**Dual-arm tomato harvesting robot**

**Who needs it, and why**
- Greenhouse growers lack pickers. An integrator fits each robot to one grower's rows, crop and software.
- It drives along a row, picks ripe tomatoes on one side and lays them in cartons that it carries.

**Picking**
- Fruit 50 to 75 mm across, up to 250 g, of firm and soft varieties. Deliver a different picking tool on each arm.
- Reach fruit 600 mm beyond the machine's side, 0.7 to 1.4 m above the ground.
- Each arm: 5 kg payload at its tool flange, besides the tool.
- Return to a taught point within 1 mm.

**Carrying and driving**
- Four cartons of 500 x 364 mm, up to 165 mm high; 500 N in all.
- 4 km/h, a 10 % ramp, and turning on the spot, loaded.
- 70 mm ground clearance.
- Four hours' work at a mean 700 W, from 25.6 V to suit the site's chargers.

**Limits, arms not counted**
- 900 mm wide, 2.0 m long, 1.7 m high.
- 210 kg with arms, without fruit.

**Environment and safety**
- Humid air, sun, dust, wet soil and splashes; electrics to IP54.
- Emergency stops at both ends. No arm may drop when power fails.

**Must fit**
- Tool flange: ISO 9409-1-50-4-M6.
- Arm foot: five M5 on a 110 mm circle.

**Service**
- Batteries, drive motors and electrics must be reachable with the cartons' deck in place.

**Business**
- 40 robots a year.
- A premium machine: uptime comes before price, but this volume can't repay costly tooling.
- Processes and suppliers are open.

The designer's answer:

## What the row asks for

The hardest fruit hangs 600 mm outside the machine and 1.4 m up. The hardest arm load is 5 kg on a stretched arm. The hardest wheel load is a turn on the spot with full cartons.

I set the deck at 760 mm and the shoulders 277 mm above it, at 1,037 mm, near the middle of the picking height.

## Where the arms stand

Each arm measures 290 mm from shoulder to elbow and 351 mm to the wrist. From there a gripped fruit is at least 280 mm away, so the arm reaches at least 921 mm when straight.

| Choice | Taken | Alternative | Why the alternative loses |
|---|---|---|---|
| Arm position | 99 mm inside the deck's edge | On the centreline | Fruit is √(1000² + 363²) = 1,064 mm away, out of reach; from the edge it is 788 mm |
| Steering | Four fixed, driven wheels | Steered wheels | At 30° a tyre needs 68 mm more room inward. The gap is 15 mm, so at this track width the hull would shrink to about 323 mm, too narrow for two packs side by side |
| Joint gears | Strain wave, 100:1 | Planetary | A typical 5 arcmin of backlash at the shoulder moves the flange 1.1 mm, over the whole allowance |
| Links | Sand castings | Die castings | 80 of each link a year can't repay the dies |

The arms stand 840 mm apart, so their work areas overlap and both reach the cartons behind them.

## Twelve joints from three cartridges

Every joint is a cartridge screwed into the link before it: frameless motor, strain wave gear with crossed roller bearing, brake, two encoders and a drive board. Three sizes serve all axes.

At the shoulder, load and a 0.8 kg gripper, both taken at the flange, need 5.8 kg × 9.81 × 0.76 m = 43 N m. The links bring this to an estimated 74 N m. The elbow needs about 40 N m. The wrist's J5 needs 5.8 × 9.81 × 0.123 = 7 N m for load and tool.

| Axes | Needed | Joint, rated / peak | Gear, mean / peak | Brake × 100 |
|---|---|---|---|---|
| J1, J2 | 74 N m (J2) | 50 / 100 N m | 64 / 107 N m | 120 N m |
| J3, J4 | 40 N m (J3) | 32 / 64 N m | 51 / 70 N m | 120 N m |
| J5, J6 | 7 N m (J5) | 14 / 32 N m | 14 / 36 N m | 40 N m |

The large motor's 0.7 N m gives 0.7 × 100 × 0.7 efficiency = 49 N m. Thus 5 kg at full stretch is a short-time load. With only a tomato the shoulder needs about 40 N m, which it can hold.

A two-piece V clamp draws each next link onto the output flange, and a 3 mm pin clocks it. J5 has no room for a clamp, so its wrist is screwed on from inside.

## Two ways to hold a tomato

Both tools open to 86 mm and use one servo, with spur gears that tie the two fingers together.

- The picker is a parallelogram with silicone-covered rods and lamps. Its servo's rated 2 N m gives 2 × 32/18 ÷ 2 = 1.8 N m a finger, or 37 N at a 66 mm fruit.
- The gripper has a sprung knee in each outer link. If a fruit stops the inner link, the knee opens and the finger curls. It gives about 22 N.

Two pads at 22 N and a friction of 0.4 hold 18 N; a 250 g tomato weighs 2.5 N. The wrist twists the fruit off.

## Deck and hull under load

The deck lies on eight 40 x 20 x 3 mm cross tubes, carried by slotted rails. If all 500 N stood on one tube between rails 474 mm apart, it would see 59 N m and about 40 MPa at its holes. A stretched arm puts some 85 N m into two tubes, or about 30 MPa where they cross the rail. Even tripled at a hole's edge, both stay under the 170 MPa at which 6063-T6 yields. Fatigue from the arms' swings is still to be worked out.

The hull is a welded box of 4 mm sheet, 429 mm wide. Ribs beside the axles tie its walls together.

Loaded, the robot weighs about 226 kg. With a tyre grip of 0.7, an evenly loaded wheel can be asked for 0.7 × 554 N × 0.15 m = 58 N m. The gear motors give 40 N m rated and 80 peak, so spot turns must be short. A 10 % ramp takes only 8 N m a wheel before rolling resistance.

## Processes for forty robots

| Pieces | Material | Process, and what it asks |
|---|---|---|
| Hull, deck, hatches | 5052-H32 | Laser and brake; bends at one thickness, deck in two sheets |
| Rails, masts; cross members | 6063-T6 | Sawn profile; box section also drilled |
| Arm links, foot to wrist | A356 | Sand cast; 3.5 to 5 mm walls, machined mouths |
| Motor housings, gear shields | 6061-T6 | Turned in two set-ups; the housing's trough is milled |
| Output flanges | 7075-T6 | Turned, drilled |
| Rotor shafts; cable tubes | Stainless 303; 304 | Turned |
| Finger links | 6061-T6 | Milled, reamed; coupler cheeks laser cut |
| Gripper gears | 16MnCr5 | Hobbed, case hardened, bore ground |
| Tool cases, camera guards | PA12 | Nylon powder; bearings drilled afterwards |
| Noses | ASA | Vacuum formed; draft and round corners |
| Wheel hubs; axles | 6061-T6; C45 | Turned |

Motors, strain wave gears, bearings, brakes, wheels, batteries, cameras and control boxes are bought.

## Power and cables

Two 25.6 V, 60 Ah packs hold 3,072 Wh. At 700 W that is 4.4 hours.

Inside each arm, two 2.5 mm² wires and a twisted pair run through the 7 mm bores of J1 to J5, and a tool lead through that of J6. Past the foot, only the short leads at the tool lie outside, where the crop can still catch them. Each drive board has its own tap.

Both stop buttons act through a safety relay. It stops the motors at once and drops the contactors 0.5 s later. The joint brakes close by spring.

## Assembly and service

1. Build the joint cartridges on the bench. Thread the loom, then set and clamp each next link.
2. Weld the hull; fit hubs, wheel motors, electrics and battery drawer.
3. Screw the lower rails to the top plates from below, and close the top. Fit noses and wheels, then cross beams, upper rails, cross tubes, boxes and deck, with a stop button in each deck sheet.
4. Fit masts and arms, route the cables and test the stop circuit.

The drawer slides out 300 mm to the left. The outer pack lifts out, and the inner one then slides into its place. Hatches reach the motors and the electrical shelf under the deck.

## Check against the brief

| Target | Verdict |
|---|---|
| Fruit 50 to 75 mm, 250 g; two tools | Met by calculation: 86 mm opening; twisting off and bruising of soft fruit to be tested |
| 600 mm out, 0.7 to 1.4 m high | Met: 788 mm needed, 921 mm available |
| 5 kg payload | Missed as a continuous load at full stretch: J2 and J3 exceed their ratings, though not their peaks. Question to the buyer: are short holds enough there? If not, J2 needs a cartridge above the large size and J3 the large one, which makes the arms heavier |
| 1 mm return | To be tested |
| Four cartons, 500 N | Met for strength: about 40 MPa, or 120 at a hole's edge, of 170; fatigue is open |
| 4 km/h | Met: 5 km/h |
| 10 % ramp; spot turns | Ramp met: 8 N m, plus 17 if wet soil drags at 0.2 of the weight, of 40 rated. Turns can exceed that rating, and a wheel with 1.4 times its even share would reach the peak: wheel loads and motor heat to be worked out, turns to be tested on grippy floors |
| 70 mm clearance | Met: 81 mm under the walls, which leaves 11 mm for the tyres to flatten |
| Four hours at 700 W, 25.6 V | Met with new packs, fully discharged: 4.4 h; little is left for ageing. Missed at 80 % capacity, with 3.5 h: that takes packs of 69 Ah, which must go in before release |
| 900 mm x 2.0 m x 1.7 m | Met: about 805 x 1,770 x 1,470 mm |
| 210 kg | Estimated 175 kg; to be weighed |
| IP54 | To be tested: foam gaskets, split grommets, filter fan. The hull's two 6 mm drain holes are open and need filtered plugs first |
| Humid air, sun | Not shown: heat and condensation in the closed, black hull are to be worked out |
| Stops at both ends | Fitted on top of the deck's front and rear ends, in plain sight, 70 mm in from the end and from the left edge. On the hull, under the deck, the rear one would lie 228 mm in from that edge. Reach to be tested |
| No dropped arm | Met by calculation for the brakes, which exceed the static loads: 120 N m for 74 at J2. Open for the V clamps, which carry the same torque: their grip must be calculated from the screws' preload |
| Tool flange and foot | Met: four M6 on 50 mm with a 31.5 mm pilot; five M5 on 110 mm |
| Service with deck in place | Met for reach, though the centres of the inner battery strap's screws come only 5 mm outside the hull's wall; taking a wheel motor out past the ribs is to be tested |
| Uptime | Not shown: gear and bearing lives to be calculated |
| Price | Not costed |

Some weak spots stay open. A thermistor in each joint must limit long, heavy holds. Joint travel ends in software, without hard stops; these, or safety-rated limits, must be added. Both stop buttons stand about 390 mm from a shoulder, within the arms' reach: with J2 at 116° of its 120°, the front arm's elbow can strike the front one, or a hand on it. The software must keep the arms clear of both buttons, which is still to be set and tested, and it can't replace the scanners below in protecting the hand. There are no joint torque sensors, so a collision shows mainly in motor current. That is too late for a person, so safety laser scanners that look along the row both ways must stop the robot through the safety relay before anyone comes within the arms' reach. They can't see beside the machine or tell people from crop, so the arms may work only in the row, with the path behind the plants closed, and the reset must be given from where the arms can't reach. On the hull's right side it lies about 800 mm from the rear arm's shoulder, within the 921 mm. This protection is missed so far. To be worked out are the scanners' places, their fields, which need the measured stopping distance, their supply and inputs at the safety relay, and a hand-held reset; the scanners also add cost. The V clamps' grip at peak torque still needs a test.

The model below still has the 60 Ah packs, the open drain holes and the old reset button. It lacks the scanners and the joints' hard stops or safety-rated limits. I won't release it until all of these are put right and the buyer has answered on the payload; if short holds aren't enough, the larger cartridges, which the model still lacks, must go in first.

design.py (build123d, millimetres) builds the pieces and their assembly, and ends with product, the parts list, where each made piece names the folder of its shop programs. Its other words: bodies: what moves as one, the first standing still; joins: how the copies of a body hold; joints: a tree, each at 0 in the pose drawn; loops: pins that close a linkage; couples: gears, screws, belts and cables; rolls: how it runs on the floor; springs: their two ends; cables: drawn only; order: each copy with the way it comes from, and how far; show: about six seconds of the product at work; along: threaded on before the wire is fixed; carries: the load of its use; yearly: how many are made in a year; spec: the ratings, loads, sizes and flows of such a product; drives: what moves each axis; tools: tool points with their payload. Part 1 of 5:

FILE: design.py
"""Dual-arm tomato harvester: a skid-steered carrier, a deck for four cartons, and two six-axis arms with grippers."""

import math
from bisect import bisect_left
from collections import defaultdict, namedtuple
from functools import cache
from itertools import accumulate

from build123d import *


# ---------------------------------------------------------------- sizes: arm
SHOULDER_HEIGHT = 267
UPPER_ALONG, UPPER_ACROSS = 284.5, 53.5
FORE_ALONG, FORE_ACROSS = 342.5, 77.5
WRIST_ALONG, WRIST_ACROSS = 97, 76
WALL = 3.5
LINK_WALLS = {1: WALL, 2: 4, 3: WALL, 4: WALL}
FOOT_D, FOOT_FLANGE, FOOT_CIRCLE, FOOT_HEIGHT = 126, 8, 110, 116
SOCKET_Z, SOCKET_Y, SOCKET_FACE, SOCKET_D = 30, 12, 60, 14
BLOCK_WIDTH, BLOCK_HEIGHT, BLOCK_SCREW, BLOCK_WALL = 48, 42, 15, 5
FOOT_WINDOW = 14  # one slot behind both sockets, for their wires
FOOT_PLUG_THREAD, FOOT_PLUG_NUT, TOOL_PLUG_THREAD = 9, (18, 3), 8  # M14 x 1 and M8 x 1
J2_SEAT, J3_SEAT, J4_SEAT, J5_SEAT, J6_SEAT = 25, 1, 156, -6, 41
CRANK_ACROSS, CRANK_ALONG = 68, 88  # the elbow's cross barrel, from J3
WRIST_MOUTH, WRIST_END, WRIST_TOP, WRIST_WEB, WRIST_RELIEF, WRIST_OPENING = 7.5, 56, 37, 6, 0.3, 38
NARROW_BAND = 12.5
CAP_RING, CAP_GROOVE = (35, 1.5), (-2.8, -0.8)  # O-ring of the wrist cap
HEAD_HEIGHT = 22
HEAD_FLOOR = 8  # of the hollow for the tool lead, from the tool face
TOOL_FACE, TOOL_CIRCLE, TOOL_PILOT, TOOL_PILOT_DEPTH = 63, 50, 31.5, 6  # ISO 9409-1-50-4-M6
TOOL_SOCKET_Z = 12

# Joint cartridges, along their axis from the seat in the link toward the output
Size = namedtuple("Size", "name d band gear gear_size teeth_d teeth cup stator stator_length stack rotor brake brake_d circle screw count")
LARGE = Size("large", 92, 40, 70, 20, 50.8, 7.5, 31.5, 60, 24, 16, 36, 13, 58, 44, 4, 12)
MEDIUM = Size("medium", 84, 38, 62, 17, 43.2, 6.5, 27.5, 50, 21, 14, 30, 13, 58, 38, 4, 8)
SMALL = Size("small", 74, 34, 54, 14, 35.6, 6, 23.5, 44, 16, 10, 27, 8, 52, 30, 3, 8)
RATIO = 100
PLAY, BEARING_FIT = 0.06, 0.01  # off the shaft of every pilot, and off the bore of every pressed bearing seat
FLANGE, SPLINE, RACE_FLANGE = 2.5, 5, 3  # the stack under the gear screws: housing, shield, circular spline, outer race
STACK = 2 * FLANGE + SPLINE + RACE_FLANGE
OUTPUT, LIP, NECK, BOSS = 6, 3, 3, 2  # output flange, and the lip and neck of the next link
RIM, WEDGE, SLIT = 2.5, 20, 1  # V clamp
COLLAR = 10
RACE_PROUD, RACE_PLATE, CUP_BOSS_D = 2, 6, 18  # the inner race stands in a recess of the output flange
RACE_BORE = 16  # through it a hollow anvil of 15 backs the flexspline's boss while the cable tube is pressed in
WAVE_FROM, DISH_FLOOR, DISH_WALL = -3, -3.5, 2  # the gear's teeth lie in the dish of the shield
STACK_FRONT, ROTOR_PAST, REAR_WALL = -14, 0.5, 4
BEARING_BORE, BEARING_D, BEARING_WIDTH, FRONT_BEARING, BEARING_BOSS_D = 15, 24, 5, -12, 27.5  # 6802, inside the winding heads
BEARING_SLIP, WAVE_WASHER = 0.02, (20.5, 23.7, 0.5)  # the rear outer ring is bonded; the front one floats under a wave washer, drawn at its fitted height
SEAL_D, SEAL_WIDTH = 21, 3
SHAFT_BORE, SHAFT_END, SHAFT_TAIL, ROTOR_BORE = 10.6, 14, 13.5, 17
BRAKE_SQUARE, BRAKE_HUB_D, BRAKE_DISC = 18, 23, (-3.8, -1.2)
TUBE_D, TUBE_BORE, TUBE_END_D, TUBE_BUSH = 10, 7, 9, (11, 6)
WIRE_D, WIRE_BEND, PHASE_D = 2.4, 7.5, 2.2
BOARD_D, BOARD_BORE, BOARD_THICK, PILLAR_CIRCLE, PILLAR_ANGLES = 52, 11, 1.6, 45, (90, 210, 330)
SHORT_PILLAR, ENCODER_THICK, LONG_PILLAR = 4, 1, 7  # from the brake to the drive board
ENCODER_RING, SENSOR_RADIUS, SENSOR_HEIGHT, SENSOR_GAP = (15, 29, 1.5), 11.24, 0.9, 0.4
CARRIER_D, CARRIER_LENGTH, SPOUT_D = 19, 3.9, 10.4
LEAD_RADIUS, LEAD_ANGLES, LEAD_HOLE, LEAD_NOTCH = 19, (258, 270, 282), 2.6, (19, 16.5, 2)
MOTOR_PAD_RADIUS, MOTOR_PAD_PITCH, MOTOR_PAD_HOLE = 20.6, 7, 1.55
# on the boards, seen from the back
HEADER_AT, BRAKE_PLUG_AT, POWER_PLUG_AT, BUS_PLUG_AT, TOOL_OUTLET_AT = (13, 14.5), (-20, 3), (15.5, 0.5), (-9, 19), (-14.5, 9.5)
POWER_PLUG_REACH, POWER_PLUG_HEIGHT, TOOL_OUTLET_HEIGHT = 16, 5.2, 7.3  # as mated

# name, cartridge, place on the link before, axis, seat in that link, range, rated and peak N m
Axle = namedtuple("Axle", "name size offset axis seat range rated peak")
AXES = [
    Axle("J1", LARGE, (0, 0, SHOULDER_HEIGHT), (0, 0, 1), (0, 0, FOOT_HEIGHT), (-360, 360), 50, 100),
    Axle("J2", LARGE, (0, 0, 0), (0, 1, 0), (0, J2_SEAT, 0), (-118, 120), 50, 100),
    Axle("J3", MEDIUM, (UPPER_ACROSS, 0, UPPER_ALONG), (0, 1, 0), (UPPER_ACROSS, J3_SEAT, UPPER_ALONG), (-225, 11), 32, 64),
    Axle("J4", MEDIUM, (FORE_ACROSS, 0, -FORE_ALONG), (0, 0, -1), (FORE_ACROSS, 0, -J4_SEAT), (-360, 360), 32, 64),
    Axle("J5", SMALL, (0, 0, 0), (0, 1, 0), (0, J5_SEAT, 0), (-97, 180), 14, 32),
    Axle("J6", SMALL, (WRIST_ACROSS, 0, -WRIST_ALONG), (0, 0, -1), (WRIST_ACROSS, 0, -J6_SEAT), (-360, 360), 14, 32),
]
POSE = {"near": (-108, 44, -150, -83, 74, -21), "far": (30, -3, -61, 6, 49, 26)}
BAND_CLOCKS = {"near": (70, 112, -75, 0, 0, 0), "far": (40, 90, -30, 0, 0, 0)}  # where the slit of each band lies
CARTRIDGE_CLOCKS = (-90, 0, 45, 180, 180, 135)  # the plugs of each drive board face the loom that comes to it

# The links' skins. Each row is a section between a back and a front rail (across, along, across, along), its half depth and its fullness.
SHOULDER_ROWS = [(-46, -111, 46, -111, 46), (-46, -106, 46, -106, 46), (-46, -94, 46, -94, 46), (-48, -74, 38, -74, 45), (-54, -42, 19, -59, 45),
                 (-56, 4, 15, -51, 45), (-56, 46, 17, -46, 46, 2.1), (-14, 46, 20, -46, 46), (10, 46, 22, -46, 46), (25, 46, 25, -46, 46)]
UPPER_ROWS = [(65, -46, 65, 46, 46), (73, -46, 66, 46, 46), (90, -46, 67, 46, 46), (111, -46, 69, 46, 43), (112, 0, 71, 48, 40, 2.2), (112, 50, 71, 56, 40, 2.2),
              (112, 105, 69, 68, 40, 2.2), (109, 154, 66, 72, 40), (66, 154, 55, 72, 41), (44, 154, 12, 72, 41), (35, 154, -49, 72, 41), (33, 160, -50, 125, 41), (32, 182, -54, 172, 41)]
UPPER_KNEE = [(24, 10, -66, 5, 39)]
UPPER_TOP = [(-6, -60, -84, -60, 38), (-31, -45, -93, -18, 40), (-24, -42, -90, 42, 42), (-14, -42, -45, 42, 42), (-5, -42, -15, 42, 42), (1, -42, 1, 42, 42)]
KNEE_Z, KNEE_LEAN, TOP_LEAN = 204, 20, 38
ELBOW_CRANK = [(39, -42, 39, 42, 42), (46, -42, 40, 42, 42), (61, -42, 41, 42, 42), (87, -42, 44, 42, 40, 2.1), (91, 0, 50, 45, 39, 2.3), (93, 55, 53, 54, 39, 2.3),
               (92, 105, 51, 67, 39, 2.3), (89, 151, 48, 71, 40), (60, 151, 45, 71, 40)]
ELBOW_BARREL = [(44, 41, 38, -40, 40), (43, 42, 5, -40, 40), (42, 44, -48, -40, 40, 2.1)]
ELBOW_NECK = [(42, 48, -46, 10, 42)]
ELBOW_MOUTH = [(42, 54, -42, 42, 42), (42, 62, -42, 62, 42), (42, 68, -42, 68, 42)]
FOREARM_ROWS = [(42, 148.5, -42, 148.5, 42), (42, 145, -42, 145, 42), (42, 134, -42, 139, 42), (38, 120, -42, 134, 42), (-6, 119, -50, 130, 31), (-34, 112, -60, 117, 26),
                (-42, 87, -69, 90, 27), (-43, 60, -72, 58, 30), (-40, 43, -73, 16, 35, 2.3), (-36, 38, -73, -22, 37, 2.6), (-32, 37, -72, -37, 37, 2.5), (-26, 37, -48, -37, 37, 2.1),
                (-16, 37, -20, -37, 37), (-6, 37, -6, -37, 37)]
SECTIONS = {1: 28, 2: 88, 3: 57, 4: 67}  # in each link's loft
WRIST_BRIDGE = [(8, 32, 21, 32), (39, 29, 20, 28), (72, 12, 22, 30)]  # x, middle y, half width, half height

# ---------------------------------------------------------------- sizes: grippers, along z from the tool flange
COUPLING, SPIGOT_D, SPIGOT_TOP, SPIGOT_SCREW_Z = 6, 30, 20, 13
OUTER_OUT, OUTER_BACK, KNUCKLE = 16, 15, 55  # the outer pivot from the inner one, and the links' length
KNUCKLE_WIDTH, KNUCKLE_HALF, KNEE_OUT, KNEE_ALONG, FORK_FROM = 11, 10, 15, 18, 36
FINGER_HALF, BLADE_IN, BLADE_OUT, BLADE, PAD_FACE, BLADE_SCREWS = 5, -7, 2, 50, 9, (15, 24)
DRIVER, COUPLER, CHEEK, KNEE_STOP, KNEE_STOP_HOLE = 33, 44, 5, 9, 6  # the black gripper's outer links, square to each other until a finger curls
FINGER_PIN, SPRING_PIN, SPRING_ANCHOR, SPRING_D, SPRING_WIRE = 4, 20, (24, 114.5), 6, 0.6
TIP_HALF, TIP_FROM, TIP_BACK = 11, 11, 3
NECK_D, NECK_TOP, COVER_SCREWS = 68, 46, [(k * 18, z) for k in (-1, 1) for z in (98, 106)]
OPENING, GRIP = 86, 66
CASE_HALF, CASE_FLOOR, CASE_WALL, TOOL_LEAD = 25, 19.5, 3, (-15, 27)
GEAR_TEETH, PINION_TEETH, PINION_X, GEAR_Z, GEAR_FROM, GEAR_WIDTH, BACKLASH = 32, 18, 4, 81, 11, 7.5, 0.1  # module 1
GEAR_X, GEAR_CENTRES, DRIVER_X = GEAR_TEETH / 2, (GEAR_TEETH + PINION_TEETH) / 2, 27
# teeth, the hub that lies on the link, and the radius of the pin that clocks the gear to the link and drives it
Gear = namedtuple("Gear", "teeth hub_d hub pin")
KNUCKLE_GEAR, DRIVER_GEAR, GEAR_PIN = Gear(GEAR_TEETH, 11, GEAR_FROM - KNUCKLE_HALF, 9), Gear(PINION_TEETH, 15, GEAR_FROM - FINGER_HALF, 5.3), (2, 12)
GEAR_BUSH, BUSH_FACE, SHAFT_RELIEF = (6.02, 12, 4), GEAR_FROM + GEAR_WIDTH + 0.2, (7, 0.9)
PINION_BUSH_FACE = GEAR_FROM + GEAR_WIDTH + 0.5  # the pinion can't float along its axis as the gears do
KNUCKLE_GEAR_BORE, GEAR_PIN_BORE, PINION_BORE, KEY, KEYWAY_TO = 5.99, 2.03, 6, 2, 4  # DIN 6885
INNER_PIVOT_BORE, OUTER_PIVOT_BORE, PIVOT_FLOOR, PIVOT_LENGTH = 6.1, 5.1, 22.4, 10  # drilled out after sintering
SERVO_WIDTH, SERVO_AHEAD, SERVO_BEHIND, SERVO_FACE, SERVO_SHAFT = 28, 10, 36, 9.5, 12
ADAPTER_FROM, ADAPTER_TO, ADAPTER_OUT, ADAPTER_HALF, ADAPTER_FLOOR, ROD_X, ROD_Y, ROD_OUT = 9, 54, 12, 24, 6, -5.5, 15, 42
LAMP_Z, LAMP_LENGTH, LAMP_WIDTH, LAMP_FLOOR, WINDOW_SCREWS = 40, 32, 18, 5, [(ADAPTER_OUT, 27.5, k * 9) for k in (-1, 1)]
LAMP_LEAD_Y, LAMP_LEAD_BACK = 13.5, 30
# inner pivots' x and z, the case's half outline (x, z, corner radius), its posts
Tool = namedtuple("Tool", "name x pivot outline posts")
PICKER = Tool("Picker", GEAR_X, GEAR_Z, [(38, COUPLING, 2), (51, 34, 30), (46, 72, 30), (37, 106, 10)], [(-29, 16), (29, 16), (-41, 38), (41, 38), (0, 99.5)])
GRIPPER = Tool("Gripper", DRIVER_X - OUTER_OUT, GEAR_Z + math.sqrt(GEAR_CENTRES ** 2 - (DRIVER_X - GEAR_X) ** 2) + OUTER_BACK,
               [(22, COUPLING, 1), (22, NECK_TOP - 5, 1), (32, NECK_TOP - 1, 2), (32, 62, 6), (40.5, 80, 12), (40.5, 115, 12), (15, 132, 12)], [(-23.5, 30), (23.5, 30), (0, 104)])
# ---------------------------------------------------------------- sizes: deck
DECK_Z, DECK_HALF, DECK_END, DECK_THICK, DECK_LIP, DECK_FENCE = 760, 400, 800, 4, 22, 45
DECK_SEAM = 20  # two sheets, as the brake is 1250 long
ARM_X, ARM_Y, PLATE, PLATE_THICK, PLATE_BOLTS = -301, 420, 150, 10, (64, 60)
LEAD_HOLE_Y = 533
DECK_SLOT, DECK_SLOTS = (14, 5), [(x, k * y) for x in (-290, -240) for y in (600, 690) for k in (-1, 1)]  # for cable ties
LIP_SCREW = (-250, 14.5)  # on the front lip: across, and down from the deck
SMALL_GROMMET, LONG_GROMMET, BOX_GROMMET, MEDIUM_GROMMET, LARGE_GROMMET = (6.5, 10, 5.5), (6.5, 10, 9.5), (5, 16, 5), (26, 32, 5), (38, 44, 5)  # bore, hole, length
TWIN_PITCH, TWIN_HOLES = 6, [(1, 0), (-1, 0), (-1, 60)]  # side and y of the front enclosure's holes that take two cables
TIE_Z, TIE_LEAD = 350, (17.6, -9)  # where the antenna's lead is tied to the tall mast
RIVET_NUT_D, RIVET_NUT_HEAD, RIVET_NUT_LENGTH = 9, 10, 12
TUBE_WIDTH, TUBE_HEIGHT, TUBE_WALL, TUBE_LENGTH = 40, 20, 3, 780
MAST_X, MAST_Y, SHORT_MAST, TALL_MAST, GUSSET, GUSSET_HOLE = 317, 770, 410, 690, 58, 40
TUBE_YS = (-MAST_Y, -ARM_Y - PLATE_BOLTS[1], -ARM_Y + PLATE_BOLTS[1], 0, TUBE_WIDTH + 1, ARM_Y - PLATE_BOLTS[1], ARM_Y + PLATE_BOLTS[1], MAST_Y)
PROFILE, SLOT, SLOT_LIP, SLOT_ROOM, SLOT_DEPTH = 30, 8.2, 2.2, 16.5, 9  # 30 series, slot 8
UPPER_RAIL_X, LOWER_RAIL_X, RAIL_END, LOWER_RAIL = 237, 117, 790, 1140
BEAM_YS, BEAM_LENGTH, BEAM_WIDTH, BEAM_HEIGHT = (-420, -20, 330), 510, 40, 60
TUBE_Z = DECK_Z - DECK_THICK - TUBE_HEIGHT
BEAM_Z = TUBE_Z - 2 * PROFILE - BEAM_HEIGHT
TOP_Z = BEAM_Z - 2 * PROFILE
EDGE_SCREW_X, CAMERA_LEAD_X, ACCESS_D = -378, 208, 11.5
CARTON, CARTON_X, CARTON_YS, CARTON_WALL = (500, 364), 80, (-570, -204, 204, 570), 4
LOW_CARTON, TALL_CARTON, CARTON_SILL = 140, 165, 80
SIDE_STOP, SIDE_STOP_X, SIDE_STOP_YS = (120, 50, 40), -200, (-590, -210, 210, 590)
END_STOP, END_STOP_AT, STOP_SCREW_IN, STOP_FLOOR = (144, 26, 40), (47, MAST_Y), 12, 12
SLEEVE, SHORT_SLEEVE, TALL_SLEEVE, SLEEVE_ROOF, SLEEVE_PLAY = 42, 100, 42, 6, 0.6
CAMERA, CAMERA_SCREWS = (90, 25, 25), 45
BOX, BOX_X, BOX_Y, BOX_LID, BOX_SCREW_X = (334, 326, 82), 20, 625, 28, 140
BOX_HOLE_YS, BOX_HOLE_DOWN, BOX_BOSS = (-60, 0, 60), 40, 14
VENT, VENT_D, VENT_SCREW, VENT_AT, FAN_LENGTH = (70, 8), 57, 25, (35, 105), 25  # 60 mm filter fan and outlet, facing down
CONTROL_BOX, CONTROL_YS, CONTROL_EAR = (262, 200, 56), (-220, 155), 4

# ---------------------------------------------------------------- sizes: carrier
HULL_FRONT, HULL_REAR, HULL_HALF, HULL_THICK, HULL_FLOOR, HULL_SLOPE = -770, 470, 214.5, 4, 85, 200
GASKET, GASKET_GAP, SPACER_D, HULL_FLANGE = 3, 2, 10, 20  # spacers let the screws squeeze the foam by a third
PLATE_Z = TOP_Z - HULL_THICK
HULL_TOP = PLATE_Z - GASKET_GAP
TOP_HALF, TOP_SCREW_X, TOP_SCREW_YS, RAIL_SCREW_YS = 218, 198, (-735, -635, *range(-560, 201, 190), 280, 430), (-700, -400, 100, 290)
TOP_SEAMS, SILL_IN, SILL_SCREW_X, SILL_DEPTH = (-590, 230), 24, 40, 40  # the sills under the seams
RIB_FROM_AXLE, RIB_TOP, SHORT_RIB_Z = 54, 225, 114.7  # a rib on each side of an axle ties the two hubs together
TOP_HOLE, GLAND, GLAND_CIRCLE, GLAND_CABLES = (0, -520), (50, 10), 34, (5, 5, 10, 10, 5, 5, 5, 5)
STOP_BUTTONS, STOP_LEAD_HOLES, RADIO_Y = [(-330, -730), (-330, 730)], [(-172, -705), (-172, 420)], 410  # the buttons stand on the deck, their leads enter the hull's top
NOSE_HALF, NOSE_WALL, NOSE_GAP, NOSE_EDGE, NOSE_CORNER, NOSE_SCREW_ZS, EAR = 218, 3, 0.5, 8, 90, (420, 510), 22
FRONT_NOSE, FRONT_CHIN_Z, FRONT_BOTTOM_Z = 165, 465, 330
REAR_NOSE, REAR_BROW, REAR_CHIN_Z, REAR_BOTTOM_Z = 250, 110, 330, 300
GUARD, GUARD_Z, GUARD_CAMERA_X, GUARD_FLOOR = (126, 48, 30), 510, 12, 7
GUARD_SCREWS = {-1: [(-36, 18, 0), (36, -18, 0)], 1: [(-50, 0, 0), (50, 0, 0)]}
REAR_GUARD_UP, REAR_GUARD_FLOOR, CAMERA_HOOD, UPPER_HOOD, HOOD_WALL = 138, 14, (126, 42, 44), (134, 42, 16), 3
WHEEL_D, TYRE_WIDTH, WHEEL_X, AXLE_YS, RIM_D, WHEEL_CIRCLE, LUGS = 300, 100, 280, (-460, 240), 160, 70, 22
HUB_D, HUB_FLANGE_D, HUB_FLANGE, HUB_LENGTH, HUB_CIRCLE, HUB_PILOT = 62, 120, 8, 52, 100, 56
WHEEL_BEARING, AXLE_FLANGE_D, AXLE_FLANGE, AXLE_END, AXLE_FLATS, AXLE_REACH = (25, 47, 12), 90, 10, 20, 17, 34  # 6005, sealed on both sides
MOTOR_D, MOTOR_LENGTH = 90, 190
DRAWER_Y, PACK, GUIDE, TRAY_THICK, TRAY_WALL = -110, (195, 295, 150), (400, 20, 14), 3, 70
FOAM, PACK_PLAY, FOAM_Y, FOAM_Z, TRAY_SCREW_Z = (40, 30, 6), 4.5, 125, 35, 60  # foam pads fill the play round the batteries
DRAWER_TRAVEL, DRAWER_STOP_Y, DRAWER_STOP_WIDTH = 300, 100, 80
TERMINAL, CLEAT, CLEAT_YS, BATTERY_LEAD = (-80, 70), (60, 20, 16), (-21, -7, 7, 21), 10
HATCH, HATCH_PLATE, HATCH_SCREWS, UPPER_HATCH_Z = (326, 190), (368, 214), (174, 80), 432
ISOLATOR_Y, ISOLATOR, ISOLATOR_BOSS, ISOLATOR_SCREW, CHARGE_Y, RESET_Y, PANEL_HOLE = 150, (72, 50), 58, 28, 240, 300, 22.3
SHELF_Z, SHELF_LENGTH, SHELF_HOLE_X = 330, 440, -105
# units on the shelf: size, places
SHELF_UNITS = {"Wheel driver": ((150, 110, 40), [(-90, -150), (-90, 150)]), "Contactor": ((70, 50, 70), [(110, -150), (-20, -50)]), "Fuse block": ((100, 60, 40), [(110, -50)]),
               "Safety relay": ((100, 45, 90), [(110, 50)]), "Converter": ((110, 70, 35), [(110, 150)]), "Precharge unit": ((60, 40, 35), [(-20, 50)]), "Minus bar": ((100, 30, 25), [(110, -200)])}
COMPUTER, SWITCH = (160, 110, 55), (160, 70, 30)
UNIT_EAR = 12
EDGE_BREAK = 0.3  # on the cut edges of decks, walls, hatches, top plates, rails, masts, cross members and links, which hands meet


# ---------------------------------------------------------------- features
PITCH = {2: 0.4, 2.5: 0.45, 3: 0.5, 4: 0.7, 5: 0.8, 6: 1.0, 8: 1.25}
CLEAR = {2.5: 2.9, 3: 3.4, 4: 4.5, 5: 5.5, 6: 6.6, 8: 9}
UP, DOWN = (0, 0, 1), (0, 0, -1)
FLOOR = (Align.CENTER, Align.CENTER, Align.MIN)
Bore = namedtuple("Bore", "at along d depth tap tap_depth sink ream fine", defaults=(0, 0, 0, False, 0))


def tapped(at, along, m, depth, through=False):
    """A tapped hole: the drill goes two and a half pitches past a blind thread."""
    return Bore(tuple(at), tuple(along), round(m - PITCH[m], 2), depth + (0 if through else 2.5 * PITCH[m]), m, depth)


def clinch_hole(at, along, m, thick):
    return Bore(tuple(at), tuple(along), CLINCH[m][0], thick)


def ring(circle, angles, z=0.0):
    return [(circle / 2 * math.cos(math.radians(a)), circle / 2 * math.sin(math.radians(a)), z) for a in angles]


def moved(plane, bores):
    return [b._replace(at=tuple(plane.from_local_coords(b.at)), along=tuple(plane.from_local_coords(b.along) - plane.origin)) for b in bores]


def chamfered(points):
    """An outline whose corners with a third number are chamfered by that much."""
    out = []
    for before, p, after in zip([points[-1], *points], points, [*points[1:], points[0]]):
        for q in (before, after) if len(p) > 2 else ():
            far = math.hypot(q[0] - p[0], q[1] - p[1])
            out.append((p[0] + (q[0] - p[0]) * p[2] / far, p[1] + (q[1] - p[1]) * p[2] / far))
        out += [] if len(p) > 2 else [p]
    return out


def rounded(points, plane=Plane.XY):
    """A sketch whose corners with a third number have that radius."""
    with BuildSketch(plane) as sketch:
        area = sum(a[0] * b[1] - a[1] * b[0] for a, b in zip(points, [*points[1:], points[0]]))
        Polygon(*[p[:2] for p in (points if area > 0 else points[::-1])], align=None)
        for p in points:
            if len(p) > 2:
                fillet(sketch.vertices().sort_by_distance((p[0], p[1], 0))[0], p[2])
    return sketch.sketch


def turn(points, plane=Plane.XY, mode=Mode.ADD):
    """Revolves an outline of (radius, z) about the plane's z."""
    revolve(rounded(chamfered(points), Plane(plane.origin, plane.x_dir, -plane.y_dir)), Axis(plane.origin, plane.z_dir), mode=mode)


def sleeve(bore, d, z0, z1):
    return [(bore / 2, z0), (d / 2, z0), (d / 2, z1), (bore / 2, z1)]


def block(x0, x1, y0, y1, z0, z1, mode=Mode.ADD):
    with Locations(((x0 + x1) / 2, (y0 + y1) / 2, (z0 + z1) / 2)):
        Box(abs(x1 - x0), abs(y1 - y0), abs(z1 - z0), mode=mode)


def drill(bores):
    """Drilled, tapped and countersunk holes; threads stand at their major diameter."""
    tools = []
    for b in bores:
        mouth = [(b.sink / 2, 0), (b.d / 2, (b.sink - b.d) / 2)] if b.sink else [(b.tap / 2, 0), (b.tap / 2, b.tap_depth)] if b.tap else [(b.d / 2, 0)]
        core = [] if b.tap_depth == b.depth else [(b.d / 2, b.tap_depth)] * bool(b.tap) + [(b.d / 2, b.depth)]
        with BuildPart(mode=Mode.PRIVATE) as tool:
            turn([(0, 0), *mouth, *core, (0, b.depth + 0.3 * b.d)], Plane(b.at, z_dir=b.along))
        tools.append(tool.part)
    add(tools, mode=Mode.SUBTRACT)


def pierce(places, along, d, depth):
    """Plain holes in printed and bought pieces."""
    with Locations([Plane(p, z_dir=along).location for p in places]):
        Cylinder(d / 2, depth, align=FLOOR, mode=Mode.SUBTRACT)


def fine_thread(male, d, z0, z1):
    """A thread of pitch 1 on a bought part's own axis."""
    return [{"male": male, "d": d, "pitch": 1, "from": [0, 0, z0], "to": [0, 0, z1]}]


def threads(places, along, m, depth):
    return [{"male": False, "d": m, "pitch": PITCH[m], "from": list(p), "to": list(Vector(p) + Vector(along) * depth)} for p in places]


def make_round(points, bores=()):
    with BuildPart() as part:
        turn(points)
        if bores:
            drill(bores)
    return part.part


# A sheet piece: its flat middle, cut-outs (x, y, d) or (x, y, width, height), and flanges (from, to, [(angle, straight length), ...]) on the right of their edge.
Sheet = namedtuple("Sheet", "thick outline cuts flanges bores", defaults=((), (), ()))


def flange_section(thick, legs):
    """The section of a flange, bent at a radius of one thickness."""
    under, heading, lower, upper = Vector(0, 0), 0, [], []
    normal = lambda a: Vector(0, 1).rotate(Axis.Z, a)
    for angle, length in legs:
        reach = 2 * thick if angle > 0 else -thick
        centre = under + normal(heading) * reach
        for edges, off in ((lower, 0), (upper, thick)):
            arc = [centre - normal(heading + angle * f) * (reach - off) for f in (0, 0.5, 1)]
            edges += [Edge.make_three_point_arc(*arc), Edge.make_line(arc[2], arc[2] + normal(heading + angle - 90) * length)]
        under, heading = lower[-1] @ 1, heading + angle
    return Face(Wire([*lower, Edge.make_line(lower[-1] @ 1, upper[-1] @ 1), *upper[::-1], Edge.make_line((0, thick), (0, 0))]))


def window_corner(size):
    return min(6, 0.4 * min(size))


def make_sheet(sheet):
    with BuildPart() as part:
        with BuildSketch():
            add(rounded(sheet.outline))
            for x, y, *size in sheet.cuts:
                with Locations((x, y)):
                    Circle(size[0] / 2, mode=Mode.SUBTRACT) if len(size) == 1 else RectangleRounded(*size, window_corner(size), mode=Mode.SUBTRACT)
        extrude(amount=sheet.thick)
        for a, b, legs in sheet.flanges:
            run = Vector(b) - Vector(a)
            extrude(Plane(Vector(a), run.cross(Vector(UP)), -run) * flange_section(sheet.thick, legs), run.length, run.normalized())
        if sheet.bores:
            drill(sheet.bores)
    return part.part


def rectangle(x0, x1, y0, y1, *radius):
    return [(x, y, *radius) for x, y in ((x0, y0), (x1, y0), (x1, y1), (x0, y1))]


def corners(x, y):
    return [(i * x, j * y) for i in (-1, 1) for j in (-1, 1)]


# ---------------------------------------------------------------- standard parts
CAP_HEAD = {2.5: (4.5, 2), 3: (5.5, 2.5), 4: (7, 3), 5: (8.5, 4), 6: (10, 5), 8: (13, 6)}  # ISO 4762: head, key
CLINCH = {4: (5.4, 7.9), 5: (6.4, 8.7)}  # clinch nuts: hole, body
BUTTON_HEAD = {3: (5.7, 1.65, 2), 4: (7.6, 2.2, 2.5), 5: (9.5, 2.75, 3), 6: (10.5, 3.3, 4)}  # ISO 7380: head, height, key


def make_screw(standard, m, length):
    if standard == "ISO4762":
        (d, key), top = CAP_HEAD[m], m
        head = [(m / 2, 0), (d / 2, 0), (d / 2, top, m / 10)]
    elif standard == "ISO7380":
        d, top, key = BUTTON_HEAD[m]
        head = [(m / 2, 0), (d / 2, 0), (d / 2, 0.15 * top), (0.4 * d, 0.6 * top), (0.22 * d + 0.3, top)]
    elif standard == "ISO10642":
        top, key = 0, 4
        head = [(m / 2, -0.62 * m), (1.12 * m, 0)]
    else:
        top, key = 2.4, 2
        head = [(m / 2, 0), (2.75, 0), (2.75, 1.4), (1.8, top)]
    with BuildPart() as screw:
        turn([(0, -length), (m / 2, -length, m / 10), *head, (0, top)])
        with BuildSketch(Plane.XY.offset(top)):
            RegularPolygon(key / 2, 6, major_radius=False)
        extrude(amount=-0.4 * m, mode=Mode.SUBTRACT)
    return screw.part


def make_set_screw(m, length):
    with BuildPart() as screw:
        turn([(0, -length), (m / 2, -length, 0.12 * m), (m / 2, 0), (0, 0)])
        with BuildSketch():
            RegularPolygon(m / 4, 6, major_radius=False)
        extrude(amount=-0.6 * m, mode=Mode.SUBTRACT)
    return screw.part


def make_rivet_nut():
    """M6, as set in a tube's wall, with its head flush with z = 0."""
    r, head = RIVET_NUT_D / 2, RIVET_NUT_HEAD / 2
    return make_round([(3, 0), (head, 0), (r, r - head), (r, -TUBE_WALL), (r + 1.3, -TUBE_WALL, 0.4), (r + 1.3, -TUBE_WALL - 1.4, 0.4), (r, -TUBE_WALL - 1.4), (r, -RIVET_NUT_LENGTH, 0.5), (3, -RIVET_NUT_LENGTH)])


def make_clinch_nut(m):
    """Its shank is pressed into the sheet, whose face is z = 0."""
    shank, body = (d / 2 for d in CLINCH[m])
    return make_round([(m / 2, -0.9), (shank, -0.9), (shank, 0), (body, 0), (body, 2), (m / 2, 2)])


def make_o_ring(bore, cord):
    with BuildPart() as o_ring:
        Torus((bore + cord) / 2, cord / 2)
    return o_ring.part


def make_grommet(bore, hole, length):
    """It is pressed into its hole, up to the rim on z = 0."""
    r = hole / 2
    return make_round([(bore / 2, -length), (r + 0.2, -length, 0.4), (r + 0.2, 0), (r + 1.5, 0), (r + 1.5, 1.5, 0.5), (bore / 2, 1.5, 0.5)])


def make_gland(hole, length, cables_, squeeze=0.7):
    """A split grommet that its hole squeezes onto the cables, each given as (x, y, d)."""
    r = hole / 2 + squeeze
    with BuildPart() as gland:
        turn([(0, -length), (r, -length, squeeze + 0.2), (r, 0), (r + 1.5, 0), (r + 1.5, 1.5, 0.5), (0, 1.5)])
        for x, y, d in cables_:
            pierce([(x, y, -length)], UP, d, length + 1.5)
    return gland.part


def make_dowel(d, length):
    return make_round([(0, 0), (d / 2, 0, d / 10), (d / 2, length, d / 10), (0, length)])


def make_ring(bore, d, z0, z1, edge=0.3):
    return make_round([(*p, edge) if edge else p for p in sleeve(bore, d, z0, z1)])


# ---------------------------------------------------------------- joint cartridges
BEARING_SEAT = (BEARING_D + BEARING_SLIP) / 2


def flange_r(s):
    return s.d / 2 - 3


def gear_screws(s, z):
    return ring(s.d - 13, [(k + 0.5) * 360 / s.count for k in range(s.count)], z)


def output_screws(s, z):
    return ring(s.circle, [(k + 0.5) * 360 / s.count for k in range(s.count)], z)


def lip_r(s):
    return s.d / 2 - 8


def mouth_r(s):
    return lip_r(s) - 9


def gear_top(s):
    return s.band - NECK - LIP - OUTPUT


def race_top(s):
    return gear_top(s) + RACE_PROUD


def race_r(s):
    """Of the inner race, and of the circular spline's nose."""
    return s.gear / 2 - 5


def cup_boss(s):
    """The inner face of the flexspline's boss, on which the cable tube's shoulder bears."""
    return race_top(s) - RACE_PLATE - 2.5


def stack_ends(s):
    return STACK_FRONT - s.stack, STACK_FRONT


def winding_head(s):
    return (s.stator_length - s.stack) / 2


def motor_floor(s):
    return stack_ends(s)[0] - winding_head(s) - 0.5


def rear_bearing(s):
    """The front face of the rear bearing."""
    return stack_ends(s)[0] - ROTOR_PAST - 0.5


def housing_rear(s):
    return motor_floor(s) - REAR_WALL


def brake_rear(s):
    return housing_rear(s) - s.brake


def board_front(s):
    return brake_rear(s) - SHORT_PILLAR - ENCODER_THICK - LONG_PILLAR


def board_back(s):
    return board_front(s) - BOARD_THICK


def ring_backs(s):
    """Where the motor's and the output's encoder ring lie on their carriers, on either side of the encoder board."""
    reach = SENSOR_HEIGHT + SENSOR_GAP + ENCODER_RING[2]
    return brake_rear(s) - SHORT_PILLAR + reach, brake_rear(s) - SHORT_PILLAR - ENCODER_THICK - reach


def shaft_tail(s):
    return ring_backs(s)[0] + 0.7


def tube_tail(s):
    return ring_backs(s)[1] - CARRIER_LENGTH + 0.4


def gear_holes(s, top, depth):
    return [Bore(p, DOWN, CLEAR[3], depth) for p in gear_screws(s, top)]


def motor_room_r(s):
    return s.stator / 2 - 0.6


def housing_profile(s):
    """As turned: the trough for the winding head is milled."""
    outer, mouth, seat, step, floor, rear = (s.gear - PLAY) / 2, race_r(s) + DISH_WALL, s.stator / 2 + 0.02, stack_ends(s)[0], rear_bearing(s), housing_rear(s)
    dish = DISH_FLOOR - DISH_WALL - 0.5
    return [(SEAL_D / 2, rear), (outer, rear, 0.8), (outer, 0), (flange_r(s), 0), (flange_r(s), FLANGE, 0.3), (mouth, FLANGE, 0.5), (mouth, dish), (seat, dish, 0.5), (seat, step),
            (motor_room_r(s), step), (motor_room_r(s), floor), (BEARING_SEAT, floor, 0.4), (BEARING_SEAT, floor - BEARING_WIDTH), (SEAL_D / 2, floor - BEARING_WIDTH)]


def housing_holes(s):
    rear = housing_rear(s)
    return [*gear_holes(s, FLANGE, FLANGE), *[Bore(p, UP, 2.05, 6, 2.5, 5.2) for p in ring(PILLAR_CIRCLE, PILLAR_ANGLES, rear)],
            *[Bore(p, UP, LEAD_HOLE, REAR_WALL) for p in ring(2 * LEAD_RADIUS, LEAD_ANGLES, rear)]]


def make_motor_housing(s):
    with BuildPart() as housing:
        turn(housing_profile(s))
        turn(sleeve(BEARING_BOSS_D, 2 * motor_room_r(s), motor_floor(s), rear_bearing(s)), mode=Mode.SUBTRACT)
        drill(housing_holes(s))
    return housing.part


def shield_profile(s):
    """A dish that centres the circular spline, with a hub for the seal, the wave washer and the front bearing."""
    pilot, top, back, shoulder = race_r(s) + DISH_WALL - 0.02, 2 * FLANGE, DISH_FLOOR - DISH_WALL, FRONT_BEARING + BEARING_WIDTH + WAVE_WASHER[2]
    return [(BEARING_SEAT, FRONT_BEARING, 0.4), (BEARING_BOSS_D / 2, FRONT_BEARING), (BEARING_BOSS_D / 2, back), (pilot, back, 0.4), (pilot, FLANGE), (flange_r(s), FLANGE),
            (flange_r(s), top, 0.3), (race_r(s), top, 0.3), (race_r(s), DISH_FLOOR), (SEAL_D / 2, DISH_FLOOR, 0.4), (SEAL_D / 2, shoulder), (BEARING_SEAT, shoulder)]


def shield_holes(s):
    return gear_holes(s, 2 * FLANGE, FLANGE)


def make_gear_shield(s):
    return make_round(shield_profile(s), shield_holes(s))


def brake_seat(s):
    """The ends of the brake hub's knurled seat."""
    return housing_rear(s) + BRAKE_DISC[0], housing_rear(s) + 1


def shaft_profile(s):
    end, seat, rotor, thin, bush = SHAFT_END / 2 + 0.015, BEARING_BORE / 2 + 0.005, (ROTOR_BORE - 0.04) / 2, (SHAFT_TAIL - 0.03) / 2, TUBE_BUSH[0] / 2
    tail, collar, nose, (low, high) = shaft_tail(s), STACK_FRONT + ROTOR_PAST, WAVE_FROM + s.teeth, brake_seat(s)
    return [(bush, tail), (thin, tail, 0.3), (thin, low - 0.5), (end, low), (end, high), (seat, high, 0.25), (seat, rear_bearing(s)), (rotor, rear_bearing(s), 0.3),
            (rotor, collar), (rotor + 1.5, collar), (rotor + 1.5, FRONT_BEARING - 0.5), (rotor, FRONT_BEARING - 0.5), (rotor, FRONT_BEARING), (seat, FRONT_BEARING),
            (seat, WAVE_FROM, 0.25), (end, WAVE_FROM), (end, nose, 0.4), (SHAFT_BORE / 2, nose), (SHAFT_BORE / 2, tail + TUBE_BUSH[1]), (bush, tail + TUBE_BUSH[1])]


def make_rotor_shaft(s):
    return make_round(shaft_profile(s))


def journal_end(s):
    return shaft_tail(s) + TUBE_BUSH[1] + 1


def tube_profile(s):
    """Its front is pressed into the flexspline's boss up to a shoulder; its tail runs in a bush in the rotor shaft."""
    seat, journal, r, bore = TUBE_END_D / 2 + 0.015, TUBE_END_D / 2 - 0.02, TUBE_D / 2, TUBE_BORE / 2
    return [(bore, tube_tail(s)), (journal, tube_tail(s), 0.2), (journal, journal_end(s)), (r, journal_end(s)), (r, cup_boss(s)), (seat, cup_boss(s)),
            (seat, race_top(s) - 0.3, 0.3), (bore, race_top(s) - 0.3)]


def make_cable_tube(s):
    return make_round(tube_profile(s))


def wedge_z(s, r):
    """The height of the output flange's cone at a radius."""
    return gear_top(s) + OUTPUT - RIM - (lip_r(s) - r) * math.tan(math.radians(WEDGE))


def output_profile(s):
    low, face, hub, boss = gear_top(s), gear_top(s) + OUTPUT, lip_r(s) - 3.5, mouth_r(s) - PLAY / 2
    return [(TUBE_D / 2, race_top(s)), (race_r(s), race_top(s)), (race_r(s), low, 0.3), (hub, low), (hub, wedge_z(s, hub)), (lip_r(s), face - RIM), (lip_r(s), face, 0.3), (boss, face),
            (boss, face + BOSS, 0.5), (TUBE_D / 2, face + BOSS, 0.5)]


def dowel_at(s, z):
    return (lip_r(s) - 6, 0, z)


def output_holes(s):
    face = gear_top(s) + OUTPUT
    return [*[Bore(p, DOWN, CLEAR[s.screw], OUTPUT + BOSS) for p in output_screws(s, face + BOSS)], Bore(dowel_at(s, face), DOWN, 2.97, OUTPUT, ream=True)]


def make_output_flange(s):
    return make_round(output_profile(s), output_holes(s))


def band_profile(s):
    """The V clamp: a skirt over the gear screws, a cone under the output flange and a land over the next link's lip."""
    r, land, groove, top = s.d / 2, lip_r(s) - 2.5, lip_r(s) + 0.5, s.band - 0.3
    return [(r - 2.2, 0.5), (r, 0.5, 0.3), (r, top, 0.3), (land, top), (land, s.band - NECK), (groove, s.band - NECK), (groove, wedge_z(s, groove)), (land, wedge_z(s, land)),
            (land, gear_top(s) + 0.5), (s.gear / 2 + 1, gear_top(s) + 0.5), (s.gear / 2 + 1, STACK + 4), (r - 2.2, STACK + 4)]


def band_screw(s):
    """Where the head of a tangential screw bears."""
    return (s.d / 2 - 4.6, 5, gear_top(s))


def band_holes(s):
    x, seat, z = band_screw(s)
    return [Bore((x, SLIT / 2, z), (0, 1, 0), CLEAR[3], seat), tapped((-x, SLIT / 2, z), (0, 1, 0), 3, 8)]


def make_band_half(s):
    with BuildPart() as band:
        turn(band_profile(s))
        split(bisect_by=Plane((0, SLIT / 2, 0), z_dir=(0, 1, 0)))
        with BuildSketch(Plane(band_screw(s), (1, 0, 0), (0, 1, 0))):
            with Locations((5, 0)):
                SlotCenterToCenter(10, 6)
        extrude(amount=s.d / 2, mode=Mode.SUBTRACT)
        drill(band_holes(s))
    return band.part


def narrow_band_profile():
    return [(flange_r(SMALL) + 0.03, 0, 0.4), (SMALL.d / 2, 0, 0.3), (SMALL.d / 2, NARROW_BAND, 0.3), (flange_r(SMALL) + 0.03, NARROW_BAND)]


def make_narrow_band():
    return make_round(narrow_band_profile())


def make_stator(s):
    (low, high), bore, outer, head = stack_ends(s), s.rotor / 2 + 0.5, s.stator / 2, winding_head(s)
    return make_round([(bore, low), (bore + 0.5, low), (bore + 0.5, low - head, 1), (outer - 1.2, low - head, 1), (outer - 1.2, low), (outer, low, 0.2), (outer, high), (outer - 1.2, high),
                       (outer - 1.2, high + head, 1), (bore + 0.5, high + head, 1), (bore + 0.5, high), (bore, high)])


def make_rotor(s):
    low, high = stack_ends(s)
    return make_ring(ROTOR_BORE, s.rotor, low - ROTOR_PAST, high + ROTOR_PAST)


def make_circular_spline(s):
    low, bore, nose, teeth_end = 2 * FLANGE, s.teeth_d / 2 + 0.2, race_r(s) - PLAY / 2, WAVE_FROM + s.teeth
    with BuildPart() as spline:
        turn([(bore, WAVE_FROM), (nose, WAVE_FROM, 0.4), (nose, low), (flange_r(s), low), (flange_r(s), low + SPLINE), (bore + 0.8, low + SPLINE), (bore + 0.8, teeth_end), (bore, teeth_end)])
        pierce(gear_screws(s, low), UP, CLEAR[3], SPLINE)
    return spline.part


def make_flexspline(s):
    r, floor, boss, bore, end = s.teeth_d / 2, race_top(s) - RACE_PLATE - 0.5, CUP_BOSS_D / 2, TUBE_END_D / 2, WAVE_FROM + s.cup
    return make_round([(r - 0.8, WAVE_FROM), (r, WAVE_FROM), (r, floor), (boss, floor), (boss, end), (bore, end), (bore, cup_boss(s)), (boss, cup_boss(s)), (boss, floor - 0.8), (r - 0.8, floor - 0.8)])


def make_wave_generator(s):
    """Its two holes take a puller."""
    with BuildPart() as wave:
        add(make_ring(SHAFT_END, s.teeth_d - 1.8, WAVE_FROM, WAVE_FROM + s.teeth, 0.1))
        pierce(ring(SHAFT_END + 6, (0, 180), WAVE_FROM), UP, 2.5, s.teeth)
    return wave.part


def make_outer_race(s):
    low, top, bore = 2 * FLANGE + SPLINE, gear_top(s) - 0.5, s.gear / 2 - 5
    with BuildPart() as race:
        turn([(bore + 0.05, low), (flange_r(s), low), (flange_r(s), STACK), (s.gear / 2, STACK), (s.gear / 2, top, 0.5), (bore + 0.05, top), (bore + 0.05, top - 2),
              (bore + 2.5, top - 4.5), (bore + 0.05, top - 7)])
        pierce(gear_screws(s, low), UP, CLEAR[3], RACE_FLANGE)
    return race.part


def make_inner_race(s):
    """The crossed rollers are drawn as one ridge on it"""
    rollers, top, r, low, end = gear_top(s) - 5, race_top(s), race_r(s) - PLAY / 2, 2 * FLANGE + SPLINE + 0.5, WAVE_FROM + s.cup
    with BuildPart() as race:
        turn([(s.teeth_d / 2 + 1, low), (r, low), (r, rollers - 2.48), (r + 2.46, rollers), (r, rollers + 2.48), (r, top, 0.3), (RACE_BORE / 2, top), (RACE_BORE / 2, end),
              (CUP_BOSS_D / 2, end), (CUP_BOSS_D / 2, top - RACE_PLATE), (s.teeth_d / 2 + 1, top - RACE_PLATE)])
        pierce(output_screws(s, top), DOWN, s.screw, RACE_PLATE)
    return race.part


def make_brake_body(s):
    """From its mounting face back: pressure plate, room for the disc, coil. The motor's leads pass in a notch."""
    mouth, bore, (low, high) = BRAKE_HUB_D / 2 + 0.5, CARRIER_D / 2 + 1, BRAKE_DISC
    with BuildPart() as brake:
        turn([(mouth, 0), (s.brake_d / 2, 0), (s.brake_d / 2, -s.brake, 0.5), (bore, -s.brake), (bore, low - 0.8), (mouth, low - 0.8), (mouth, low - 0.2), (16.5, low - 0.2),
              (16.5, high + 0.2), (mouth, high + 0.2)])
        pierce(ring(PILLAR_CIRCLE, PILLAR_ANGLES), DOWN, CLEAR[2.5], s.brake)
        block(-5.5, 5.5, -s.brake_d, 1.7 - LEAD_RADIUS, -s.brake, 0, Mode.SUBTRACT)
    return brake.part


def brake_square(play):
    with BuildSketch(Plane.XY.offset(BRAKE_DISC[0])) as square:
        Rectangle(BRAKE_SQUARE - play, BRAKE_SQUARE - play)
        Circle((BRAKE_HUB_D - play) / 2, mode=Mode.INTERSECT)
    return square.sketch


def make_brake_disc():
    """It floats on the square of the hub."""
    with BuildPart() as disc:
        turn(sleeve(0, 32, *BRAKE_DISC))
        extrude(brake_square(0), 3, mode=Mode.SUBTRACT)
    return disc.part


def make_brake_hub():
    with BuildPart() as hub:
        extrude(brake_square(PLAY), 3.3)
        turn(sleeve(0, BRAKE_SQUARE - 0.5, -0.5, 1))
        pierce([(0, 0, 1)], DOWN, SHAFT_END, 5)
    return hub.part


RING_SPIGOT = ENCODER_RING[0] / 2 - 0.02


def motor_carrier_profile():
    """It caps the rotor shaft's tail; its ring lies on z = 0."""
    r, stop, end = CARRIER_D / 2, shaft_tail(SMALL) - ring_backs(SMALL)[0], 0.2 - ENCODER_RING[2]
    return [(TUBE_D / 2, end), (RING_SPIGOT, end, 0.2), (RING_SPIGOT, 0), (r, 0), (r, CARRIER_LENGTH, 0.3), (SHAFT_TAIL / 2, CARRIER_LENGTH, 0.2), (SHAFT_TAIL / 2, stop), (TUBE_D / 2, stop)]

def output_carrier_profile():
    """It caps the cable tube's tail; its ring lies on z = 0, and its flared spout leads the loom through the drive board."""
    r, bore, stop, end, top = CARRIER_D / 2, TUBE_BORE / 2, tube_tail(SMALL) - ring_backs(SMALL)[1], board_back(SMALL) - 0.4 - ring_backs(SMALL)[1], ENCODER_RING[2] - 0.2
    return [(bore + 1.2, end), (SPOUT_D / 2, end), (SPOUT_D / 2, -CARRIER_LENGTH), (r, -CARRIER_LENGTH), (r, 0), (RING_SPIGOT, 0), (RING_SPIGOT, top, 0.2), (TUBE_END_D / 2, top, 0.2),
            (TUBE_END_D / 2, stop), (bore, stop), (bore, end + 1.8), (bore + 0.15, end + 1), (bore + 0.55, end + 0.35)]


CARRIER_SCREW = (CARRIER_D / 2, 0, -1.8)


def output_carrier_holes():
    return [tapped(CARRIER_SCREW, (-1, 0, 0), 2, (CARRIER_D - TUBE_END_D) / 2 + 0.2, True)]


def make_loom_splice():
    """Where a drive board's tap is crimped to the loom's three wires."""
    with BuildPart() as splice:
        with BuildSketch(Plane.XZ):
            SlotOverall(8.4, 3.4)
        extrude(amount=3, both=True)
    return splice.part


def make_encoder_board():
    width, floor, corner = LEAD_NOTCH
    with BuildPart() as board:
        with BuildSketch():
            Circle(BOARD_D / 2)
            Circle(BOARD_BORE / 2, mode=Mode.SUBTRACT)
            with Locations(*[(-x, y) for x, y, z in ring(PILLAR_CIRCLE, PILLAR_ANGLES)]):
                Circle(1.35, mode=Mode.SUBTRACT)
            add(rounded(rectangle(-width / 2, width / 2, -BOARD_D, -floor, corner)), mode=Mode.SUBTRACT)
        extrude(amount=ENCODER_THICK)
    return board.part


def make_drive_board():
    with BuildPart() as board:
        with BuildSketch():
            Circle(BOARD_D / 2)
            Circle(BOARD_BORE / 2, mode=Mode.SUBTRACT)
            with Locations(*[(-x, y) for x, y, z in ring(PILLAR_CIRCLE, PILLAR_ANGLES)]):
                Circle(1.35, mode=Mode.SUBTRACT)
            with Locations(*[(k * MOTOR_PAD_PITCH, -MOTOR_PAD_RADIUS) for k in (-1, 0, 1)]):
                Circle(MOTOR_PAD_HOLE / 2, mode=Mode.SUBTRACT)
        extrude(amount=BOARD_THICK)
    return board.part


# ---------------------------------------------------------------- links
def seat(j):
    """Joint j's seat, in the link before it."""
    return Plane(AXES[j].seat, (1, 0, 0), AXES[j].axis)


def spigot(j):
    """The same plane in the link that joint j moves."""
    return Plane(Vector(AXES[j].seat) - Vector(AXES[j].offset), (1, 0, 0), AXES[j].axis)


def rails(x, z, lean, rows):
    """Rows laid into the plane through (x, z) that holds y and leans forward by an angle."""
    plane = Plane((x, 0, z), (0, 1, 0), Vector(1, 0, 0).rotate(Axis.Y, lean))
    return [(*plane.from_local_coords(r[0:2]), *plane.from_local_coords(r[2:4]), *(plane.z_dir * r[4]), r[5] if len(r) > 5 else 2) for r in rows]


CAGES = {
    1: rails(0, 0, 0, SHOULDER_ROWS),
    2: rails(0, 0, 0, UPPER_ROWS) + rails(0, KNEE_Z, KNEE_LEAN, UPPER_KNEE) + rails(UPPER_ACROSS, UPPER_ALONG, TOP_LEAN, UPPER_TOP),
    3: rails(0, 0, math.degrees(math.atan2(CRANK_ACROSS, -CRANK_ALONG)), ELBOW_CRANK) + rails(CRANK_ACROSS, -CRANK_ALONG, 180, ELBOW_BARREL)
       + rails(FORE_ACROSS - 2, -CRANK_ALONG, 180, ELBOW_NECK) + rails(FORE_ACROSS, -CRANK_ALONG, 180, ELBOW_MOUTH),
    4: rails(0, 0, 0, FOREARM_ROWS),
}


def blend(cage, t):
    """The row at t on the cubic B-spline that the rows control."""
    knots, span = [0, 0, 0, *range(len(cage) - 2), *[len(cage) - 3] * 3], min(int(t), len(cage) - 4)
    rows = list(cage[span:span + 4])
    for level in (1, 2, 3):
        for k in range(3, level - 1, -1):
            f = (t - knots[span + k]) / (knots[span + k + 4 - level] - knots[span + k])
            rows[k] = [a + (b - a) * f for a, b in zip(rows[k - 1], rows[k])]
    return rows[3]


def skin_point(row, angle):
    back, front, c, s = Vector(row[0:3]), Vector(row[3:6]), math.cos(angle), math.sin(angle)
    return (back + front) / 2 + ((front - back) / 2 * c + Vector(row[6:9]) * s) / (abs(c) ** row[9] + abs(s) ** row[9]) ** (1 / row[9])


def section(cage, t, wall):
    """The outline at t, a wall's thickness under the skin, in four quarters."""
    last, points = len(cage) - 3, []
    row, before, after = (blend(cage, min(max(t + d, 0), last)) for d in (0, -0.01, 0.01))
    for angle in (k * math.pi / 8 for k in range(16)):
        p = skin_point(row, angle)
        along = skin_point(after, angle) - skin_point(before, angle) if 0 < t < last else (Vector(row[3:6]) - Vector(row[0:3])).cross(Vector(row[6:9]))
        normal = along.cross(skin_point(row, angle + 0.01) - skin_point(row, angle - 0.01)).normalized()
        points.append(p + normal * math.copysign(wall, normal.dot((Vector(row[0:3]) + Vector(row[3:6])) / 2 - p)))
    loop = points + points[:3]
    ways = [(points[k - 2] - loop[k + 2] + (loop[k + 1] - points[k - 1]) * 8) / 12 for k in (0, 4, 8, 12, 0)]
    return Wire([Edge.make_spline(loop[4 * q:4 * q + 5], [w / (q + 1) for w in ways[q:q + 2]], parameters=[k * (q + 1) for k in range(5)], scale=False) for q in range(4)])


@cache
def skin(link, wall=0.0):
    """The body of link 1 to 4, lofted through evenly spaced sections; with a wall, the room inside it, which runs out past both ends."""
    cage, count = CAGES[link], SECTIONS[link]
    fine = [blend(cage, k / 200) for k in range(200 * (len(cage) - 3) + 1)]
    run = [0, *accumulate(max(math.dist(a[0:3], b[0:3]), math.dist(a[3:6], b[3:6])) for a, b in zip(fine, fine[1:]))]
    wires = [section(cage, bisect_left(run, run[-1] * k / count - 1e-6) / 200, wall) for k in range(count + 1)]
    if wall:
        wires[0], wires[-1] = wires[0].translate(spigot(link - 1).z_dir * -0.5), wires[-1].translate(seat(link).z_dir * 0.5)
    return Solid.make_loft(wires)


def seat_profile(s):
    """The collar that takes a cartridge."""
    return [(s.gear / 2, 0, 0.5), (s.d / 2 - WALL / 2, 0), (s.d / 2 - WALL / 2, -COLLAR - 7), (s.gear / 2, -COLLAR)]


def seat_holes(s):
    return [tapped(p, DOWN, 3, 8) for p in gear_screws(s, 0)]


def spigot_profile(s):
    """Lip, neck and inner collar of a link's driven end."""
    face, neck = s.band - NECK - LIP, lip_r(s) - 3
    return [(mouth_r(s), face, 0.5), (lip_r(s), face), (lip_r(s), face + LIP), (neck, face + LIP), (neck, s.band), (s.d / 2 - WALL / 2, s.band), (s.d / 2 - WALL / 2, s.band + 4),
            (mouth_r(s), s.band + 4)]


def spigot_holes(s):
    return [Bore(dowel_at(s, s.band - NECK - LIP), UP, 3.1, 4.5)]


def link_holes(link):
    return moved(spigot(link - 1), spigot_holes(AXES[link - 1].size)) + moved(seat(link), seat_holes(AXES[link].size))


def make_link(link):
    with BuildPart() as part:
        add(skin(link))
        add(skin(link, LINK_WALLS[link]), mode=Mode.SUBTRACT)
        turn(spigot_profile(AXES[link - 1].size), spigot(link - 1))
        turn(seat_profile(AXES[link].size), seat(link))
        drill(link_holes(link))
    return part.part


def make_shoulder():
    return make_link(1)


def make_upper_arm():
    return make_link(2)


def make_elbow():
    return make_link(3)


def make_forearm():
    return make_link(4)


@cache
def wrist_body(wall=0.0):
    """Two barrels and the bridge between them; with a wall, the room inside."""
    r, pitch, roll = SMALL.d / 2 - wall, Plane((0, 0, 0), (0, 0, 1), (0, 1, 0)), Plane((WRIST_ACROSS, 0, 0), (1, 0, 0), UP)
    with BuildPart() as body:
        for plane, start, end, edge in ((pitch, WRIST_MOUTH, WRIST_END, 15), (roll, -J6_SEAT, WRIST_TOP, 20)):
            outline = [(0, start), (r, start), (r, end - wall, edge - wall), (0, end - wall)]
            revolve(rounded(outline, Plane(plane.origin, plane.x_dir, -plane.y_dir)), Axis(plane.origin, plane.z_dir))
        for x, y, half_width, half_height in WRIST_BRIDGE:
            with BuildSketch(Plane.YZ.offset(x)):
                with Locations((y, 0)):
                    Ellipse(half_width - wall, half_height - wall)
        loft()
    return body.part


def wrist_sleeve_profile():
    """The wrist reaches over the gear of J5, and its web is screwed to the output flange."""
    s, mouth, face = SMALL, WRIST_MOUTH - J5_SEAT, gear_top(SMALL) + OUTPUT
    return [(flange_r(s), mouth), (flange_r(s), STACK + 4), (lip_r(s) + 1.5, STACK + 4), (lip_r(s) + 1.5, face + WRIST_RELIEF), (mouth_r(s), face + WRIST_RELIEF, 0.5), (mouth_r(s), face + BOSS), (TUBE_D / 2, face + BOSS),
            (TUBE_D / 2, face + WRIST_WEB), (0, face + WRIST_WEB), (0, mouth)]


def wrist_holes():
    s, face = SMALL, gear_top(SMALL) + OUTPUT
    web = [*[Bore(p, UP, CLEAR[3], WRIST_WEB - BOSS) for p in output_screws(s, face + BOSS)], Bore(dowel_at(s, face), UP, 3.1, WRIST_WEB)]
    return moved(spigot(4), web) + moved(seat(5), seat_holes(s))


WRIST_LID = Plane((0, WRIST_END, 0), (1, 0, 0), (0, 1, 0))
CAP_ROOT = WRIST_OPENING / 2 - 0.8 * CAP_RING[1]
